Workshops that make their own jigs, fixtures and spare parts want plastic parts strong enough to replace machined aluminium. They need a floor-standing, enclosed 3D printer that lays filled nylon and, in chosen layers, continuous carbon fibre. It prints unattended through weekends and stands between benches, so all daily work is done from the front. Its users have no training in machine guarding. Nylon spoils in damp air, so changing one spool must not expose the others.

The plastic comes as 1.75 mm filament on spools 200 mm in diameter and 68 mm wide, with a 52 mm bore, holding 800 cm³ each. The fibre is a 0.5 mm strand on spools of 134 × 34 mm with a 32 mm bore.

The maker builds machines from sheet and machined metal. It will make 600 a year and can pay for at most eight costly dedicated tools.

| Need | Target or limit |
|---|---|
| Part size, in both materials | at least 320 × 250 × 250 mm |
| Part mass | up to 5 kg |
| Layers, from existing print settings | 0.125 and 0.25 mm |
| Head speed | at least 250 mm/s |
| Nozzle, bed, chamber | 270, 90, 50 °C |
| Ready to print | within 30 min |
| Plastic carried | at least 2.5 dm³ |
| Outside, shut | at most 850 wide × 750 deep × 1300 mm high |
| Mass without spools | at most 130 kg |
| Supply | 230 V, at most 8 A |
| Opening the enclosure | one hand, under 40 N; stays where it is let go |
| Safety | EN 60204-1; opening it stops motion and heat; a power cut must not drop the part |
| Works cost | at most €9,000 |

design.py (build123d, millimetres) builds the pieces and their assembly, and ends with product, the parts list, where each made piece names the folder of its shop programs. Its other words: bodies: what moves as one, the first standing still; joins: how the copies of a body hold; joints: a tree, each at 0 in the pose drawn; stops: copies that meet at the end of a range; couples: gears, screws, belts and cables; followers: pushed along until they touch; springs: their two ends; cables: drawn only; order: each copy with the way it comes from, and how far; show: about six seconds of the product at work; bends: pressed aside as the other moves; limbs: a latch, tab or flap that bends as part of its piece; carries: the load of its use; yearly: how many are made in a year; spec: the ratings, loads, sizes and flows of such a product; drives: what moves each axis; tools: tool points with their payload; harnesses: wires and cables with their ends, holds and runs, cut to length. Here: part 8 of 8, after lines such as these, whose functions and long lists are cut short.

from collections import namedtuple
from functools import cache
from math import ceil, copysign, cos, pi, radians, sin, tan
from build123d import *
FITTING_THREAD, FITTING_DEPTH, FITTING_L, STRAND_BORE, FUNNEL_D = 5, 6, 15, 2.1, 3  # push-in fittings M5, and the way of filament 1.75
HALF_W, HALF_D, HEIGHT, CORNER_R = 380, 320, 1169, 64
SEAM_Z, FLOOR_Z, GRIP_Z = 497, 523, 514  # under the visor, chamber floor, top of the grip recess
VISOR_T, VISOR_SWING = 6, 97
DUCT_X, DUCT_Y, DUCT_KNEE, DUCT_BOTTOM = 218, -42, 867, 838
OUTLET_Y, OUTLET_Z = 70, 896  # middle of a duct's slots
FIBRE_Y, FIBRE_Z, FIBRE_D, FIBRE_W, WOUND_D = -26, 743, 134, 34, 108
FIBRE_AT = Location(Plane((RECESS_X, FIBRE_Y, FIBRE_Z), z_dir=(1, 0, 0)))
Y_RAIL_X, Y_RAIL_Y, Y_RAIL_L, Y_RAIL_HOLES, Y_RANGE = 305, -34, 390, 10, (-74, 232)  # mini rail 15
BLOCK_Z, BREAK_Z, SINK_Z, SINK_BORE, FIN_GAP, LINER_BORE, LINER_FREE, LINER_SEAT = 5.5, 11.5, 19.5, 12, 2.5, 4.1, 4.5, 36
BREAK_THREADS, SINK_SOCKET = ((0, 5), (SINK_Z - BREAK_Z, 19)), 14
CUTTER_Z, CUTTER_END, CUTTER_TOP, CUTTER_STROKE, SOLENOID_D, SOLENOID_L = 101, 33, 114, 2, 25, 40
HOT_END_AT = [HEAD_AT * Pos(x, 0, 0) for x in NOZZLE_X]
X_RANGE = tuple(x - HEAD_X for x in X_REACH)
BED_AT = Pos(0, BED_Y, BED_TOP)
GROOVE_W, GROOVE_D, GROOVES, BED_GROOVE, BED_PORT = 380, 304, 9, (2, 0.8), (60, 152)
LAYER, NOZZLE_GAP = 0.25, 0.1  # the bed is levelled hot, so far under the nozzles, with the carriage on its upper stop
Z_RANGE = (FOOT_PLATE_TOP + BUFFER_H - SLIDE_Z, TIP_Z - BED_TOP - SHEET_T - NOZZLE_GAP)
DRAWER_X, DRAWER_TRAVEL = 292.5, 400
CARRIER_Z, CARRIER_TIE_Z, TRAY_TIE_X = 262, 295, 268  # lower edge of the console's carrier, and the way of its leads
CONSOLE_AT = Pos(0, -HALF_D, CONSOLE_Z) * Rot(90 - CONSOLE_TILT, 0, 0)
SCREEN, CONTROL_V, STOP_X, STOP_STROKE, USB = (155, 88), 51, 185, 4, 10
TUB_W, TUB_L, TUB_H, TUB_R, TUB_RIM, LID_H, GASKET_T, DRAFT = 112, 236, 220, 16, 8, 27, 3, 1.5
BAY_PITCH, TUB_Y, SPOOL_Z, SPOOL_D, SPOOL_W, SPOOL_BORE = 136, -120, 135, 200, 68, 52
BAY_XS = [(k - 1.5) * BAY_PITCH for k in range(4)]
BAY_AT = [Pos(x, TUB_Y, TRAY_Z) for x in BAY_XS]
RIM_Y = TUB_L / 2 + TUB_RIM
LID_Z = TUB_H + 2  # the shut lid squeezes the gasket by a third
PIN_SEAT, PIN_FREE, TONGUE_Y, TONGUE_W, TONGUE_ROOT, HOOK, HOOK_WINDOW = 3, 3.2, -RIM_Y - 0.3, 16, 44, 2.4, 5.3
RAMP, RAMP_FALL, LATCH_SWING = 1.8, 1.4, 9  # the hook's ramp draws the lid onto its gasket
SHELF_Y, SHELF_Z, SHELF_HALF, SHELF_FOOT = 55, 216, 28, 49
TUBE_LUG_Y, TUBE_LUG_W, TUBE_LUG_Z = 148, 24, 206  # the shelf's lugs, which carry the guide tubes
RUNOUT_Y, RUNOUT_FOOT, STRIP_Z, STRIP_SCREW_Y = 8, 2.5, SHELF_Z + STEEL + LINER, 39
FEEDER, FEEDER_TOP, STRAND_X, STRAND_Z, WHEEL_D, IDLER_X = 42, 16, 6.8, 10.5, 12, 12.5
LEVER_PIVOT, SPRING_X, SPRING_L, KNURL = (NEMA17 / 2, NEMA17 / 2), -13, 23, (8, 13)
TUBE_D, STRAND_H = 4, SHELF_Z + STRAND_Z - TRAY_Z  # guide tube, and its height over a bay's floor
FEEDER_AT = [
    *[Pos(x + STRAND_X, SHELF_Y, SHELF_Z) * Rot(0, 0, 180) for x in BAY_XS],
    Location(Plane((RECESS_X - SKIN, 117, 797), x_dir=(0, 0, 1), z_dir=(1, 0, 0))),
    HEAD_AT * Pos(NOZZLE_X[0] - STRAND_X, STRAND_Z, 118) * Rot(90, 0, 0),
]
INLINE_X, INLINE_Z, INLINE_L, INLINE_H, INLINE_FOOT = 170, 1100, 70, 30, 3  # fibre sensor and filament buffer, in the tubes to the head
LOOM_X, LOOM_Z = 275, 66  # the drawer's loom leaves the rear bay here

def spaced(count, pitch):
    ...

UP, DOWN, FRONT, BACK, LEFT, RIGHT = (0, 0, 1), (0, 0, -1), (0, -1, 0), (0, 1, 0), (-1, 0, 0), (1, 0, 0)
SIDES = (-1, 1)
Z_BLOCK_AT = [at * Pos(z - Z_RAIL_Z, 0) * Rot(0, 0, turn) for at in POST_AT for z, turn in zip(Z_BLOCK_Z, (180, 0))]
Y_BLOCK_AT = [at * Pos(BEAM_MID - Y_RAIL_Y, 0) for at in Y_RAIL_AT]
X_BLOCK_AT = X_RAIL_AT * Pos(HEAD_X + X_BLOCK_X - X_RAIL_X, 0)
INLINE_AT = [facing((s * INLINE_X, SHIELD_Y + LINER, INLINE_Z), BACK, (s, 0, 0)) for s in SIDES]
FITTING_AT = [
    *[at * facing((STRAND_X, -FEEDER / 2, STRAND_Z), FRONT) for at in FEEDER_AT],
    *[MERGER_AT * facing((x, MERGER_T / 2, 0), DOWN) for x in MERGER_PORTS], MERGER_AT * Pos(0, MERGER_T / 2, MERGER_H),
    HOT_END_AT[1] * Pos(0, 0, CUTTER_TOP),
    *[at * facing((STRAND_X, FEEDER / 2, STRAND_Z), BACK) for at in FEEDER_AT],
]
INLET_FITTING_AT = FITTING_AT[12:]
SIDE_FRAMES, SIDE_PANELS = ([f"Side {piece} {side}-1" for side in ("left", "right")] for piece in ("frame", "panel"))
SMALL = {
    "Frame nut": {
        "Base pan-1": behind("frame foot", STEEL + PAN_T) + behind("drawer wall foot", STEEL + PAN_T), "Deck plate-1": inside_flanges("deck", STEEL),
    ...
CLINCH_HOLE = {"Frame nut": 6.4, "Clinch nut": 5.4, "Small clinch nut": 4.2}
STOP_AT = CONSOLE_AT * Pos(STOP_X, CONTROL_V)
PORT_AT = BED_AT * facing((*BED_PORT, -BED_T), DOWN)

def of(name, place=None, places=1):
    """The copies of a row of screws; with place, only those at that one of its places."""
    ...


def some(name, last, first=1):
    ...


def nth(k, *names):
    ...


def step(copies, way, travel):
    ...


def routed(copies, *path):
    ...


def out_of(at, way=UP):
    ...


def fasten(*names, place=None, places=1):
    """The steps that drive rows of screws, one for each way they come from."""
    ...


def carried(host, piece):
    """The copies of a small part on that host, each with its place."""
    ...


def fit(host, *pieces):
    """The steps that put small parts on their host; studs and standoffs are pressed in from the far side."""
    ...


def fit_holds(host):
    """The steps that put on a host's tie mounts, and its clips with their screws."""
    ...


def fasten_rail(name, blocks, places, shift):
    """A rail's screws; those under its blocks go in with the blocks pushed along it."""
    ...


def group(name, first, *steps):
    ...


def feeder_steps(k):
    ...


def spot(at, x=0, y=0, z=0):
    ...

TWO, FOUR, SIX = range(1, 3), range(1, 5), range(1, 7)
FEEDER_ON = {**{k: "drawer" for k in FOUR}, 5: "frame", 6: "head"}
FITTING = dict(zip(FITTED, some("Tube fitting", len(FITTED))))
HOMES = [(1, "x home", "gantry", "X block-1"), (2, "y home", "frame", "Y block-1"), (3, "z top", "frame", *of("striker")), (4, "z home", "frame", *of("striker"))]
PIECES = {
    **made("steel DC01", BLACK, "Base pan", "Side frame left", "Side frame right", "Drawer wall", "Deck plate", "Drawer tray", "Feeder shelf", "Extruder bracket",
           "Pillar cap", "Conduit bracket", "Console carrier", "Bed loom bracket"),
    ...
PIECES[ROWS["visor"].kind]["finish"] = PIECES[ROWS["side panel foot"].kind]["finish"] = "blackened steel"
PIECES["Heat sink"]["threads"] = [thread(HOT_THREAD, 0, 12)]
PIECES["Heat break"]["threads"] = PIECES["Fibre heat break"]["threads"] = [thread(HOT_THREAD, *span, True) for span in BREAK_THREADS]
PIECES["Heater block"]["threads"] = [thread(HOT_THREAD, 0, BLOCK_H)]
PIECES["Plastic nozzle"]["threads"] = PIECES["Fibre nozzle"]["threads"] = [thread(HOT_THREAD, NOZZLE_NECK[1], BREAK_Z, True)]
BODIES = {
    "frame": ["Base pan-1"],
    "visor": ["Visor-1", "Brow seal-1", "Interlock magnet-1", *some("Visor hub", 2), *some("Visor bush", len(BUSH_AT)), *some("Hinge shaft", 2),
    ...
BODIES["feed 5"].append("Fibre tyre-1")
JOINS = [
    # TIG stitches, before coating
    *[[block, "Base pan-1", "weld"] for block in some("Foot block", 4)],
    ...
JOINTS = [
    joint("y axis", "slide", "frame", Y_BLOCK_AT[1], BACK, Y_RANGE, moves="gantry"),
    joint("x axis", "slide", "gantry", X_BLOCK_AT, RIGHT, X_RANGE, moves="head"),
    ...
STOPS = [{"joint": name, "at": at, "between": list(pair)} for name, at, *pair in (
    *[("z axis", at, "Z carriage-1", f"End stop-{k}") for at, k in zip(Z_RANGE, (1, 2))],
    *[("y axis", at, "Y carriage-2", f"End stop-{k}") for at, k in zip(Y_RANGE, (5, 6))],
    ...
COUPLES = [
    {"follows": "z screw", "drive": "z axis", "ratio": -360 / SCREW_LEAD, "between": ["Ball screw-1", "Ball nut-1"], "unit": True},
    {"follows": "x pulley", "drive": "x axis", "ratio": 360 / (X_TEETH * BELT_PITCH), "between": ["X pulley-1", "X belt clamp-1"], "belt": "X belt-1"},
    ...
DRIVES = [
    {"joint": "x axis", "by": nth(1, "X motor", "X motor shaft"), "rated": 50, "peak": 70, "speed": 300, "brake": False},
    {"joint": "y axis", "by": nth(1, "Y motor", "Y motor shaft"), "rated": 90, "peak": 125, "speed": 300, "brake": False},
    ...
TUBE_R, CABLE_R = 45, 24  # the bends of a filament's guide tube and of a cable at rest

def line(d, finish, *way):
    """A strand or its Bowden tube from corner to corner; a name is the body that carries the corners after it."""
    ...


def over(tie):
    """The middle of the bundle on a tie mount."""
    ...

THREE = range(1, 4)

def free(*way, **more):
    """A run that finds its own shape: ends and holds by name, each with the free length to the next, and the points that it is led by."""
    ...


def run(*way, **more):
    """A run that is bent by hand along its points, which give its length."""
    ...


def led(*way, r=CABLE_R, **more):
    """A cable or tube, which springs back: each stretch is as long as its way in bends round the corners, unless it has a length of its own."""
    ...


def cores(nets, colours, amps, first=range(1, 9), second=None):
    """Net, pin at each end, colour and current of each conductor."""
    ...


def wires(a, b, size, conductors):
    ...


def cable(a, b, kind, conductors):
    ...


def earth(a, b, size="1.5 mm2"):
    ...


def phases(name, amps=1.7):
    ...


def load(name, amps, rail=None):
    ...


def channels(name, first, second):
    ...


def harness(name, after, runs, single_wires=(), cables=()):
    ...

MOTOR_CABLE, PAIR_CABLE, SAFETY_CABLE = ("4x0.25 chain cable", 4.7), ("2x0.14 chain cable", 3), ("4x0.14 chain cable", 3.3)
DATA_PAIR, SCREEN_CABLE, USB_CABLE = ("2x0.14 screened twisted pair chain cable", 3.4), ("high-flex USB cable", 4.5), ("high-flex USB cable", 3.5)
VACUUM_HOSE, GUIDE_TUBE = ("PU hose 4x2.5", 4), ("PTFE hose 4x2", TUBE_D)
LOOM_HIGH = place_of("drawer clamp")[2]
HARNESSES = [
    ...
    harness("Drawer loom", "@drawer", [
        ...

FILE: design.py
        led("drawer clamp", (LOOM_X, TUBE_LUG_Y, LOOM_HIGH), (BAY_XS[3], TUBE_LUG_Y, SHELF_Z + STRAND_Z), "outlet 4", r=TUBE_R),
        led("drawer clamp", (LOOM_X, TUBE_LUG_Y - 4, LOOM_HIGH), (180, *over("tube tie 3")[1:]), *[f"tube tie {k}" for k in (3, 2, 1)], r=TUBE_R),
        *[led(f"tube tie {k}", (x, over(f"tube tie {k}")[1], SHELF_Z), f"outlet {k}", r=TUBE_R) for k, x in zip(THREE, BAY_XS)],
        run("drawer clamp", (LOOM_X - 3, 125, LOOM_HIGH), (260, 125, 204), (260, *over("shelf tie 4")[1:]), *[f"shelf tie {k}" for k in FOUR[::-1]]),
        *[run(f"shelf tie {k}", (x + STRAND_X + 8, 97, 202), (x + STRAND_X, 99, 186), f"feed motor {k}", cover="twisted") for k, x in enumerate(BAY_XS, 1)],
        led("drawer clamp", (LOOM_X + 2, 134, LOOM_HIGH), (272, 134, 205), "tray fork"), run("tray fork", (265, 80, 200), (253, 55, 173), "drawer stud"),
        run("tray fork", "run-out tie", (274, RUNOUT_Y + 8, 225), "run-out splice"), run("run-out splice", "barrier 4"),
        run("run-out splice", *[item for k in (3, 2, 1) for item in (*[(BAY_XS[k] + x, RUNOUT_Y + 7.5, STRIP_Z + 2.2) for x in (12, -12)], f"strip tie {k}")]),
        *[run(f"strip tie {k}", f"barrier {k}") for k in THREE],
        led("tray fork", "tray tie 1", "tray tie 2", "tray tie 3", (TRAY_TIE_X, -274, 179), (TRAY_TIE_X, -276, CARRIER_TIE_Z),
            *[f"carrier tie {k}" for k in range(1, 6)]),
        led("carrier tie 1", 116, (STOP_X, -277, CARRIER_TIE_Z), spot(STOP_AT, 0, -60, -38), "stop contacts"),
        led("carrier tie 3", 155, (0, -277, CARRIER_TIE_Z), spot(CONSOLE_AT, 0, CONTROL_V, -54), "touch screen"),
        led("carrier tie 5", (-170, -279, CARRIER_TIE_Z), spot(CONSOLE_AT, -STOP_X, CONTROL_V, -38), "usb socket"),
    ], [
        *[wire for k in FOUR for wire in (
            *wires(f"bay {k}", f"feed motor {k}", "AWG24 flex", phases(f"bay {k}")),
            *wires("run-out splice", f"barrier {k}", "AWG26", cores(("+24V_RUN-OUT", f"RUN-OUT_{k}", "GND"), "brown black blue", 0.02, (1, k + 1, 6), THREE)))],
        *wires("run-out", "run-out splice", "AWG26 flex", cores(("+24V_RUN-OUT", *[f"RUN-OUT_{k}" for k in FOUR], "GND"), "brown black white grey violet blue", 0.08)),
        earth("drawer feed stud", "drawer stud", "1.5 mm2 flex"),
    ], [
        cable("safety stop", "stop contacts", SAFETY_CABLE, channels("stop", "S11 S12 S21 S22", "11 12 21 22")),
        cable("screen port", "touch screen", SCREEN_CABLE, 0.6), cable("usb port", "usb socket", USB_CABLE, 0.5),
        *[cable(f"merger {k}", f"outlet {k}", GUIDE_TUBE, 0) for k in FOUR],
    ]),
    # Straps and the rear fan's lead are long enough to be fitted with their panels held off
    *[harness(f"Side panel strap {k}", f"@panel {k}", [
        free(f"side panel stud {k}", 240, *[(s * x, y, z) for x, y, z in ((371, 230, 1130), (345, 225, 1075), (320, 260, 1045))], f"side strap stud {k}", cover="sleeve"),
    ], [earth(f"side panel stud {k}", f"side strap stud {k}", "1.5 mm2 flex")]) for k, s in enumerate(SIDES, 1)],
    harness("Top cover strap", "@top cover", [free("top cover stud", 240, (150, 262, 1120), (200, 272, 1065), "top strap stud")],
            [earth("top cover stud", "top strap stud", "1.5 mm2 flex")]),
    harness("Rear panel strap", of("top cover")[-1], [free("rear panel stud", 280, (-255, 275, 160), (-300, 260, 130), (-345, 250, 160), "rear strap stud")],
            [earth("rear panel stud", "rear strap stud", "1.5 mm2 flex")]),
    harness("Rear fan lead", "Rear fan-1", [
        run("rear fan", "panel tie", cover="twisted"), free("panel tie", 220, (255, 285, 335), (255, 265, 325), (250, 255, 400), "rear fan plug", cover="twisted"),
    ], wires("rear fan plug", "rear fan", "AWG26", load("fan", 0.13))),
]

# Filament and fibre, and their Bowden tubes of PTFE: bore 2 for filament and 1 for fibre, coned where the strand enters
TUBE, FILAMENT, FIBRE = (TUBE_D, "white plastic"), (1.75, "black plastic"), (0.5, "black plastic")
SHIELD_HOLE = SMALL["Loom grommet"]["Gantry shield-1"][0].position
CABLES = [
    *[line(*FILAMENT, "drawer", spot(at, 0, 0, SPOOL_Z - SPOOL_D / 2 + 7.2), spot(at, 0, TUB_L / 2 - 8, STRAND_H)) for at in BAY_AT],
    *[line(*TUBE, "drawer", spot(at, 0, TUB_L / 2 - 8, STRAND_H), spot(INLET_FITTING_AT[k], z=1)) for k, at in enumerate(BAY_AT)],  # of clear FEP
    line(*FIBRE, spot(FIBRE_AT, z=9)[:2] + [FIBRE_Z + WOUND_D / 2], spot(INLET_FITTING_AT[4], z=40)),
    line(*TUBE, spot(INLET_FITTING_AT[4], z=40), spot(INLET_FITTING_AT[4], z=1)),
    *[line(*TUBE, *start, (s * 280, 218, 1000), *[spot(at, x, 0, INLINE_H) for x in (280 - INLINE_X, INLINE_L / 2 - FITTING_L)]) for s, at, start in zip(SIDES, INLINE_AT, (
        [spot(FITTING_AT[4], z=1), spot(FITTING_AT[4], z=83)], [spot(FITTING_AT[10], z=1), spot(FITTING_AT[10], z=30), (280, 218, 905)]))],
    # The two tubes to the head bow sideways, so that they reach the front corners
    *[line(*TUBE, *[spot(unit, -x, 0, INLINE_H) for x in (INLINE_L / 2 - FITTING_L, INLINE_L)], SHIELD_HOLE + (0, 70, 3 * s), SHIELD_HOLE + (0, -40, 3 * s),
           (-s * 215, 10, 1152), "head", spot(at, 0, 60, 214), spot(at, 0, 0, 214), spot(end, z=1))
      for s, unit, at, end in zip(SIDES, INLINE_AT, HOT_END_AT[::-1], (FITTING_AT[11], INLET_FITTING_AT[5]))],
    line(*TUBE, "head", spot(FITTING_AT[5], z=-FITTING_DEPTH), spot(HOT_END_AT[0], z=SINK_Z + SINK_SOCKET)),  # the filament's liner
]

FACE = out_of(CONSOLE_AT)
BEHIND = out_of(CONSOLE_AT, DOWN)
EARTHING = ("Earth stud", "Earth washer", "Earth nut")  # the nut is run on by hand, and is tightened when its ring goes under it
ORDER = [
    # Frame
    {"put": ["Base pan-1"]}, step(some("Foot block", 4), UP, 15), *fit("Base pan-1", *CLINCH_HOLE, *EARTHING),
    step(some("Pillar cap", 4), DOWN, 10), *fasten("pillar cap"),
    *[s for k in FOUR for s in (group(f"foot {k}", f"Foot-{k}", step(f"Foot nut-{k}", UP, 35)), step(f"@foot {k}", DOWN, 30))],
    *[s for k, frame, way in zip(TWO, SIDE_FRAMES, (RIGHT, LEFT)) for s in (
        group(f"frame {k}", frame, *fit(frame, "Clinch nut", "Hinge stud", "Panel standoff", *EARTHING),
              step(nth(k, "Hinge case", "Hinge shaft"), way, 20), *fit(frame, "Hinge nut", "Tie mount")),
        step(f"@frame {k}", UP, 100))], *fasten("frame foot"),
    # Z stage
    *[group(f"post {k}", f"Z post-{k}", *fit(f"Z post-{k}", "Dowel")) for k in TWO],
    group("z stage", "Z foot plate-1", *[step(f"@post {k}", UP, 20) for k in TWO], *fasten("post foot"), step("End stop-1", UP, 10),
          step(["Z rail-1", *some("Z block", 2)], FRONT, 50), step(["Z rail-2", *some("Z block", 4, 3)], FRONT, 50),
          *fasten_rail("z rail", "Z block", Z_BLOCK_AT, [0, 0, 200]),
          step(nth(1, "Screw support", "Support rings"), UP, 30), *fasten("screw support"),
          step(nth(1, "Ball screw", "Ball nut"), UP, 60), step("Screw lock nut-1", DOWN, 30), step("Nut block-1", UP, 430), *fasten("ball nut"),
          step("Z carriage-1", FRONT, 30), step("Striker spacer-1", FRONT, 10), *fasten("striker", "z block", "nut block"),
          step("Z coupling-1", DOWN, 20), step("Z motor mount-1", DOWN, 55), step(nth(1, "Z motor", "Z motor shaft"), DOWN, 30), *fasten("z motor", "z coupling")),
    step("@z stage", FRONT, 600), *fasten("foot plate"), *fit("Z foot plate-1", "Tie mount"),
    # Gantry, built on a surface plate
    group("x drive", "X motor mount-1", step(nth(1, "X motor", "X motor shaft"), UP, 30), *fasten("x motor"), step("X pulley-1", DOWN, 50), *fasten("x pulley")),
    group("x idler", "X idler fork-1", step("X idler-1", RIGHT, 20), step("X idler pin-1", UP, 25), *fasten("x tension")),
    group("beam", "X beam-1", step(nth(1, "X rail", "X block"), FRONT, 20), *fasten_rail("x rail", "X block", [X_BLOCK_AT], [100, 0, 0]),
          step(some("End stop", 8, 7), FRONT, 20), step(nth(1, "Home switch", "Home plunger"), FRONT, 20), *fasten("home", place=1, places=4),
          step("Tension pin-1", UP, 10), *fit_holds("X beam-1")),
    group("trough", "Conduit trough-1", *fit_holds("Conduit trough-1")),
    group("conduit bracket", "Conduit bracket-1", *fit("Conduit bracket-1", "Clinch nut"), *fit_holds("Conduit bracket-1")),
    *[s for k, way, back in zip(TWO, (LEFT, RIGHT), (RIGHT, LEFT)) for s in (
        group(f"y shaft {k}", f"Y shaft-{k}", step(nth(k, "Y bearing outer", "Y bearing inner"), way, 40), step(f"Pillow block-{k}", back, 280),
              step(f"Y circlip-{k}", way, 35), step(f"Pillow block-{k + 2}", back, 70), step(nth(k + 2, "Y bearing outer", "Y bearing inner"), back, 70),
              step(f"Y circlip-{k + 2}", back, 70)),
        group(f"y fork {k}", f"Y idler fork-{k}", step(f"Y idler-{k}", UP, 30), step(f"Y idler pin-{k}", way, 30)))],
    group("shield", "Gantry shield-1", *fit("Gantry shield-1", "Small clinch nut"), step(nth(1, "Fibre sensor", "Filament buffer"), BACK, 20), *fasten("inline"),
          *fit_holds("Gantry shield-1")),
    group("gantry", "Gantry plate-1", step(nth(1, "Top bearing outer", "Top bearing inner"), DOWN, 15), step("Top circlip-1", DOWN, 10),
          *fit("Gantry plate-1", "Dowel"), step("End stop-2", DOWN, 10), step(some("End stop", 6, 3), UP, 10),
          *[step(nth(k, "Y rail", "Y block"), UP, 20) for k in TWO], *fasten_rail("y rail", "Y block", Y_BLOCK_AT, [0, 100, 0]),
          step(nth(2, "Home switch", "Home plunger"), UP, 25), *fasten("home", place=2, places=4), step(some("Y carriage", 2), UP, 20), *fasten("y block"),
          step("Y motor mount-1", UP, 20), *fasten("y mount"), step(nth(1, "Y motor", "Y motor shaft"), LEFT, 40), *fasten("y motor"),
          *[s for k, way in zip(TWO, (LEFT, RIGHT)) for s in (
              step(f"Y coupling-{k}", way, 20), routed(f"@y shaft {k}", Vector(way) * 15, (0, 0, 60)),
              step(f"Y pulley-{k}", way, 30), step(f"@y fork {k}", UP, 20), *fasten("y fork", place=k, places=2),
              {"put": [f"Y belt-{k}"], "in_place": "threaded"}, routed(f"Y belt clamp-{k}", (0, 0, 3), Vector(way) * 30), step(f"Belt baffle-{k}", way, 35))],
          *fasten("pillow", "y coupling", "y pulley", "y clamp", "y tension"),
          step("@beam", UP, 40), *fasten("beam"), step("@x drive", UP, 40), step("@conduit bracket", BACK, 50), *fasten("x mount"), step("@x idler", UP, 20),
          *fasten("x fork"),
          {"put": ["X belt-1"], "in_place": "threaded"}, step(some("Trough spacer", 3), UP, 10), step("@trough", UP, 15), *fasten("trough"),
          step("@shield", UP, 80), *fasten("shield"), *fit("Gantry shield-1", "Loom grommet"), *fit_holds("Gantry plate-1")),
    routed("@gantry", (0, 0, 24), (0, -600, 0)), *fasten("gantry side", "post top"),
    *[s for side in ("left", "right") for s in (
        group(f"{side} guard", f"Belt guard {side}-1", *fit(f"Belt guard {side}-1", *CLINCH_HOLE)), routed(f"@{side} guard", (0, 0, 10), (0, -560, 0)))],
    *fasten("belt guard"), *fit_holds("Belt guard right-1"), routed("Y trough-1", (0, 0, 10), (0, -460, 0)), *fasten("y trough"),
    *[routed(f"Shield baffle-{k}", (0, -20, 0), (-80 * s, 0, 0), (0, 0, 160)) for k, s in zip(TWO, SIDES)],
    # Electrics
    group("supply", "Supply plate-1", step("Power supply-1", BACK, 20), *fasten("supply")),
    group("electrics", "Electrics tray-1",
          *fit("Electrics tray-1", "Standoff", "Clinch nut", *EARTHING, "Grommet", "Loom grommet"), *fit_holds("Electrics tray-1"),
          step("@supply", BACK, 20), step(nth(1, "Wiring duct", "Vacuum pump", "DIN rail", "Motion board", "Computer"), BACK, 20),
          *fasten("supply plate", "pump", "din rail", "motion board", "computer"),
          step([*nth(1, "Terminal row", "Safety relay"), *some("Contactor", 2), *some("Heater relay", 3)], BACK, 20)),
    routed("@electrics", (0, -200, 0), (0, 0, 25), (0, -420, 0)), step(some("Frame shim", 3), BACK, 20), *fasten("electrics tray"),
    step(nth(1, "Mains inlet", "Main switch", "Network socket"), BACK, 60), *fasten("inlet"),
    # Chamber
    *[group(f"fan {k}", f"Fan baffle-{k}", *fit(f"Fan baffle-{k}", "Small clinch nut"), step(f"Chamber fan-{k}", UP, 10), *fasten("air fan", place=k, places=2)) for k in TWO],
    *[group(f"riser {k}", f"Riser-{k}", *fit(f"Riser-{k}", "Clinch nut"), step(f"Chamber sensor-{k}", BACK, 40), step(f"Chamber heater-{k}", FRONT, 70),
            step(f"@fan {k}", FRONT, 70), *fit(f"Riser-{k}", "Earth washer", "Riser grommet"), *fit_holds(f"Riser-{k}"),
            *fasten("chamber heater", "fan baffle", place=k, places=2)) for k in TWO],
    group("rear wall", "Rear wall-1", step(some("Clinch stud", 8), FRONT, 15), *fit("Rear wall-1", *CLINCH_HOLE, *EARTHING, "Grommet", "Loom grommet"),
          *fit_holds("Rear wall-1"),
          step(["Wall insulation-1", "Merging block-1", *some("Sensor bar", 2), *some("Slot brush", 2)], BACK, 30), step("Merger cover-1", BACK, 15), *fasten("merger"),
          step([FITTING[6 + k] for k in FOUR], DOWN, 10), step(FITTING[11], UP, 10), step(some("Filament sensor", 4), BACK, 10),
          *[s for k in (3, 4) for s in (step(nth(k, "Home switch", "Home plunger"), BACK, 20), *fasten("home", place=k, places=4))],
          step("@riser 1", BACK, 30), step("@riser 2", BACK, 30), step(some("Stud nut", 8), BACK, 20)),
    step("@rear wall", FRONT, 530), step(some("Frame shim", 6, 4), BACK, 20), *fasten("rear wall"),
    step("Wall strip-1", FRONT, 450), *fasten("wall strip"),
    *[s for k in TWO
      for s in (group(f"drawer wall {k}", f"Drawer wall-{k}", *fit(f"Drawer wall-{k}", *CLINCH_HOLE, "Tie mount")), step(f"@drawer wall {k}", FRONT, 480))],
    *fasten("drawer wall foot"), group("loom trough", "Loom trough-1", *fit("Loom trough-1", "Clinch nut"), *fit_holds("Loom trough-1")),
    routed("@loom trough", (0, 0, 25), (0, -240, 0)), routed(of("loom trough"), (-60, 0, 0), (0, 0, 25), (0, -240, 0)),
    group("deck", "Deck plate-1", *fit("Deck plate-1", *CLINCH_HOLE)), step("@deck", FRONT, 480),
    step(some("Frame shim", 9, 7), DOWN, 20), *fasten("deck", "drawer wall top"),
    routed("Plenum-1", (0, -5, 0), (0, 0, -75), (0, -480, 0)), routed(of("plenum"), (0, 0, -75), (0, -500, 0)),
    group("intake", "Intake hood-1", *fit("Intake hood-1", "Insert")),
    group("deck cover", "Deck cover-1", step(some("Intake spacer", 2), UP, 20), step("@intake", UP, 30), *fasten("intake")),
    routed("@deck cover", (0, 0, 5), (0, -500, 0)), *fasten("deck cover"),
    group("left duct", "Air duct left-1", *fit("Air duct left-1", "Small clinch nut")),
    group("wiper", "Wiper bracket-1", *fit("Wiper bracket-1", "Small clinch nut"), *fasten("fin")),
    group("left column", "Column left-1", step(some("Clinch stud", 10, 9), FRONT, 15),
          routed("Fibre bay-1", (0, 6, 0), (-50, 0, 0), (0, 320, 0)), step("@left duct", RIGHT, 30),
          step("@wiper", UP, 10), *fasten("wiper"), step("Wiper brush-1", UP, 15),
          *fit("Fibre bay-1", "Grommet"), *feeder_steps(5), step("Fibre spindle-1", RIGHT, 50), *fasten("fibre spindle"),
          step(nth(1, "Drag washer", "Spindle magnet"), RIGHT, 50)),
    group("right column", "Column right-1", step(some("Clinch stud", 12, 11), FRONT, 15), step("Air duct right-1", LEFT, 30)),
    step("@left column", FRONT, 500), step("@right column", FRONT, 500), *fasten("column", "gantry ledge"),
    *[routed(nut, (-8 * s, 0, 0), (0, 70, rise), (40 * s, 0, 0))
      for s, frame in zip(SIDES, SIDE_FRAMES) for nut, rise in zip(carried(frame, "Column nut"), spaced(3, -30))],
    *[routed(some("Stud nut", last, last - 1), (0, 90, 0), (-25 * s, 0, 0), (0, 60, 0)) for s, last in zip(SIDES, (10, 12))],
    step("Interlock switch-1", FRONT, 150), routed(of("interlock"), (0, 0, -150), (40, 0, 0)),
    # Bed
    group("bed plate", "Bed plate-1", step("Bed heater-1", DOWN, 10), step("Bed insulation-1", DOWN, 10), step("Vacuum fitting-1", DOWN, 15),
          *fit("Bed plate-1", "Earth washer"), *fasten("bed earth"), step(some("Hanger washer", 4), DOWN, 10), step(some("Skirt hanger", 4), DOWN, 15)),
    group("bed", "Cross bar-1", *fit_holds("Cross bar-1"), step("Bed arm-1", LEFT, 20), step("Bed arm-2", RIGHT, 20), *fasten("cross bar"),
          step(some("Bed spring", 3), UP, 15), step("@bed plate", UP, 60), *fasten("bed")),
    step("@bed", FRONT, 520), *fasten("arm"),
    *[s for k, bracket in enumerate(some("Bed loom bracket", 2), 1) for s in (
        group(f"bed bracket {k}", bracket, *fit(bracket, "Clinch nut"), *fit_holds(bracket)), step(f"@bed bracket {k}", BACK, 100))],
    *fasten("bed loom bracket"),
    group("skirt", "Bed skirt-1", step("Bed tray-1", DOWN, 10)), routed("@skirt", (0, 0, -20), (0, -420, 0)), *fasten("skirt"),
    # Head
    group("head plate", "Head plate-1", *fit_holds("Head plate-1")),
    routed(some("X belt clamp", 2), (0, 2, 0), (0, 0, 200)), step(some("X belt anchor", 2), FRONT, 200), step("@head plate", FRONT, 200),
    *fasten("x block", "x clamp", "head earth"),
    *[group(f"hot end {k}", f"Heater block-{k}", step(neck, UP, 10), step(tip, DOWN, 10), step(nth(k, "Heater cartridge", "Nozzle sensor"), (LEFT, RIGHT)[k - 1], 25),
            *fasten("cartridge", "probe", place=k, places=2), step(f"Heat sink-{k}", UP, 15), step(ring, UP, 12))
      for k, neck, tip, ring in zip(TWO, nth(1, "Heat break", "Fibre heat break"), nth(1, "Plastic nozzle", "Fibre nozzle"), nth(1, "Seat ring", "Wave washer"))],
    group("cutter", nth(1, "Solenoid", "Solenoid plunger"), step("Cutter blade-1", LEFT, 15)),
    group("head", "Head body-1", step("@hot end 1", DOWN, 80), step("@hot end 2", DOWN, 80), *fasten("heat sink"), step("Nozzle shield-1", DOWN, 15),
          *fasten("nozzle shield"),
          step("Lead sleeve-1", LEFT, 10), step("Lead sleeve-2", RIGHT, 10), step("Camera-1", LEFT, 10), step("Laser micrometer-1", RIGHT, 10),
          *fasten("camera", "laser"),
          step("Fibre liner-1", UP, 60), step("Cutter block-1", UP, 15), *fasten("cutter"),
          step("@cutter", RIGHT, 30), step("Cutter pin-1", BACK, 15), step(FITTING[12], UP, 10)),
    step("@head", FRONT, 200), *fasten("head body"),
    group("head cover", "Head cover-1", step(some("Head fan", 2), BACK, 15)), step("@head cover", FRONT, 200), *fasten("head cover", "head fan"),
    group("extruder", "Extruder bracket-1", *fit("Extruder bracket-1", "Standoff", "Clinch nut", *EARTHING), *fit_holds("Extruder bracket-1"),
          *feeder_steps(6), step("Head board-1", BACK, 20), *fasten("head board")),
    routed("@extruder", (0, 0, 20), (0, 10, 0), (0, 0, 200)), routed(of("extruder bracket"), (0, 0, 12), (0, 15, 0), (0, 0, 200)),
    # Drawer
    group("sensor strip", "Sensor strip-1", *fit("Sensor strip-1", "Small clinch nut", "Tie mount"), step(some("Run-out sensor", 4), UP, 10), *fasten("run-out")),
    group("shelf", "Feeder shelf-1", *fit("Feeder shelf-1", "Small clinch nut", "Tie mount"), *[s for k in FOUR for s in feeder_steps(k)]),
    group("console", "Console-1", *fit("Console-1", "Insert"), step("Touch screen-1", BEHIND, 30), step("USB port-1", FACE, 25),
          step(nth(1, "Stop collar", "Stop button"), FACE, 20), step("Stop contacts-1", BEHIND, 30)),
    group("carrier", "Console carrier-1", *fit("Console carrier-1", "Loom grommet", "Tie mount", "Screen pad"), step("@console", FACE, 50), *fasten("console")),
    group("drawer front", "Drawer front-1", *fit("Drawer front-1", "Clinch nut"), step("@carrier", BACK, 50), *fasten("carrier")),
    *[group(f"axle {k}", f"Spool axle-{k}", step(f"Rewind spring-{k}", RIGHT, 30), step(f"Spool hub-{2 * k}", RIGHT, 30)) for k in FOUR],
    *[group(f"spool {k}", f"Filament spool-{k}", step(f"@axle {k}", RIGHT, 85), step(f"Spool hub-{2 * k - 1}", LEFT, 30)) for k in FOUR],
    group("drawer", "Drawer tray-1", *fit("Drawer tray-1", *CLINCH_HOLE, *EARTHING), *fit_holds("Drawer tray-1"),
          step("Runner inner-1", LEFT, 20), step("Runner inner-2", RIGHT, 20), *fasten("tray"),
          step("@shelf", UP, 80), *fasten("shelf"), routed("@sensor strip", (0, -60, 0), (0, 0, 60)), *fasten("sensor strip"),
          step(some("Spool bay", 4), UP, 100), step(some("Bay grommet", 4), BACK, 10), *fit("Drawer tray-1", "Floor seal"),
          step(some("Spool cradle", 8) + some("Desiccant pack", 4), UP, 190), *fasten("bay"),
          step(some("Bay gasket", 4), UP, 20), *[step(f"@spool {k}", UP, 150) for k in FOUR], step(some("Bay lid", 4), UP, 90),
          *[s for k in FOUR for s in (step(f"Lid pin-{k}", RIGHT, 65), step(f"Pin retainer-{2 * k - 1}", LEFT, 5), step(f"Pin retainer-{2 * k}", RIGHT, 5))],
          step("@drawer front", FRONT, 80), *fasten("drawer front", "cheek")),
    # The slides come apart at their release levers, and each half is screwed on from inside its channel
    step("Runner outer-1", RIGHT, 20), step("Runner outer-2", LEFT, 20), *fasten("runner"), step("@drawer", FRONT, 480),

    # Skin and visor
    group("hood", "Hood-1", step("Chamber lamp-1", BACK, 20), *fit_holds("Hood-1")), step("@hood", FRONT, 350), *fasten("hood"),
    step("Visor seal-1", LEFT, 20), step("Visor seal-2", RIGHT, 20),
    step("Visor hub-1", LEFT, 15), step("Visor hub-2", RIGHT, 15), *fasten("visor hub"),
    *[group(f"panel {k}", side, *fit(side, *EARTHING), step(f"Side insulation-{k}", way, 20)) for k, side, way in zip(TWO, SIDE_PANELS, (RIGHT, LEFT))],
    step("@panel 1", LEFT, 100), step("@panel 2", RIGHT, 100), *fasten("side panel foot", "side panel top"),
    group("top cover", "Top cover-1", *fit("Top cover-1", *EARTHING), step("Top insulation-1", DOWN, 20)), step("@top cover", UP, 20), *fasten("top cover"),
    group("rear panel", "Rear panel-1", *fit("Rear panel-1", *EARTHING, "Tie mount"), step("Rear fan-1", FRONT, 10), *fasten("rear fan"), *fit("Rear fan-1", "Plain nut")),
    step("@rear panel", BACK, 60), *fasten("rear panel"),
    routed("Fibre spool-1", (60, 0, 0), (0, -360, 0)), routed("Spindle cap-1", (30, 0, 0), (0, -320, 0)),
    routed("Build sheet-1", (0, 0, 10), (0, -420, 0)),
    group("visor", "Visor-1", step("Interlock magnet-1", LEFT, 10), step(some("Visor bush", 4), LEFT, 10), step(some("Visor bush", 10, 5), RIGHT, 10),
          *fasten("tongue"), *fit("Interlock magnet-1", "Plain nut"), step("Brow seal-1", UP, 90)),
    step("@visor", FRONT, 300), *fasten("visor"),
]

product = {
    "name": "Composite filament printer with continuous fibre",
    "yearly": 600,
    "pieces": PIECES,
    "bodies": BODIES,
    "joins": JOINS,
    "joints": JOINTS,
    "stops": STOPS,
    "couples": COUPLES,
    "followers": [{"joint": name, "between": [f"Home plunger-{k}", striker], "toward": -1} for k, name, _, striker in HOMES],
    "drives": DRIVES,
    "tools": [
        {"on": "Plastic nozzle-1", "at": spot(HOT_END_AT[0]), "payload_kg": 0},
        {"on": "Bed plate-1", "at": spot(BED_AT), "payload_kg": 10},
    ],
    "limbs": [{"name": f"latch {k}", "of": f"Bay lid-{k}", "box": [[-TONGUE_ROOT / 2 - 1, -RIM_Y - 3, TUB_H - 40], [TONGUE_ROOT / 2 + 1, HOOK + RAMP - RIM_Y, LID_Z - 0.1]],
               "at": spot(BAY_AT[k - 1], 0, -RIM_Y - 1.4, LID_Z), "axis": LEFT, "range": [0, LATCH_SWING]} for k in FOUR],
    "springs": [{"copy": f"Feeder spring-{k}", "from": [FEEDER_ON[k], spot(FEEDER_AT[k - 1], SPRING_X, -SPRING_L / 2, STRAND_Z)],
                 "to": [f"lever {k}", spot(FEEDER_AT[k - 1], SPRING_X, SPRING_L / 2, STRAND_Z)]} for k in SIX],
    "bends": [nth(k, "Slot brush", "Bed arm") for k in TWO],
    "cables": CABLES,
    "harnesses": HARNESSES,
    "carries": [{"on": ["Bed plate-1"], "newtons": 100}],
    "order": ORDER,
    "show": [
        {"move": {"visor": VISOR_SWING, "drawer": DRAWER_TRAVEL}, "seconds": 1},
        {"move": {"visor": 0, "drawer": 0}, "seconds": 0.9},
        {"light": True, "seconds": 0.2},
        {"move": {"z axis": Z_RANGE[1] + NOZZLE_GAP - LAYER}, "seconds": 1},
        {"move": {"x axis": -115, "y axis": -60, "feed 1": -180, "feed 6": -180, "spool 1": 12}, "seconds": 0.6},
        {"move": {"x axis": 185, "feed 1": -540, "feed 6": -540, "spool 1": 35}, "seconds": 1},
        {"move": {"y axis": 210, "feed 5": -2060, "fibre spool": -267}, "seconds": 0.9},
        {"move": {"x axis": 0, "y axis": 0, "cutter": CUTTER_STROKE}, "seconds": 0.7},
        {"move": {"z axis": 0, "cutter": 0}, "seconds": 0.9},
    ],
    "spec": {
        "size": [2 * HALF_W, 2 * HALF_D, HEIGHT],
        "grams": 109000,
        "volts": 230, "watts": 1400,
        "hot": {"Heater cartridge-1": 300, "Heater cartridge-2": 300, "Bed heater-1": 110, "Chamber heater-1": 90, "Chamber heater-2": 90},
        "work": [{"drive": axis, "by": "motor", "out": axis, "travel": span[1] - span[0], "newtons": need, "rated": drive["rated"]}
                 for drive, span, need in zip(DRIVES, (X_RANGE, Y_RANGE, Z_RANGE), (25, 45, 250)) for axis in [drive["joint"]]],
        "flows": [
            {"of": "air", "bar": 0.001, "in": [0, 135, FLOOR_Z + 10], "out": [DUCT_X + 15, OUTLET_Y, OUTLET_Z], "bore": 4},
            {"of": "air", "bar": -0.6, "in": spot(BED_AT, 0, BED_PORT[1], -0.4), "out": spot(PORT_AT, z=-2), "bore": 0.7},
        ],
        "mates": [
            ["X motor mount-1", "NEMA 17 mount"], ["Y motor mount-1", "NEMA 23 mount"], ["Z motor mount-1", "NEMA 23 mount"], ["Z post-1", "rail bed 15"],
            ["Nut block-1", "nut housing 16"], ["Z foot plate-1", "FK 12 mount"], ["Gantry plate-1", "housing seat 6000"], ["Console-1", "22 hole"],
            ["X rail-1", "mini rail 12"],
        ],
    },
}
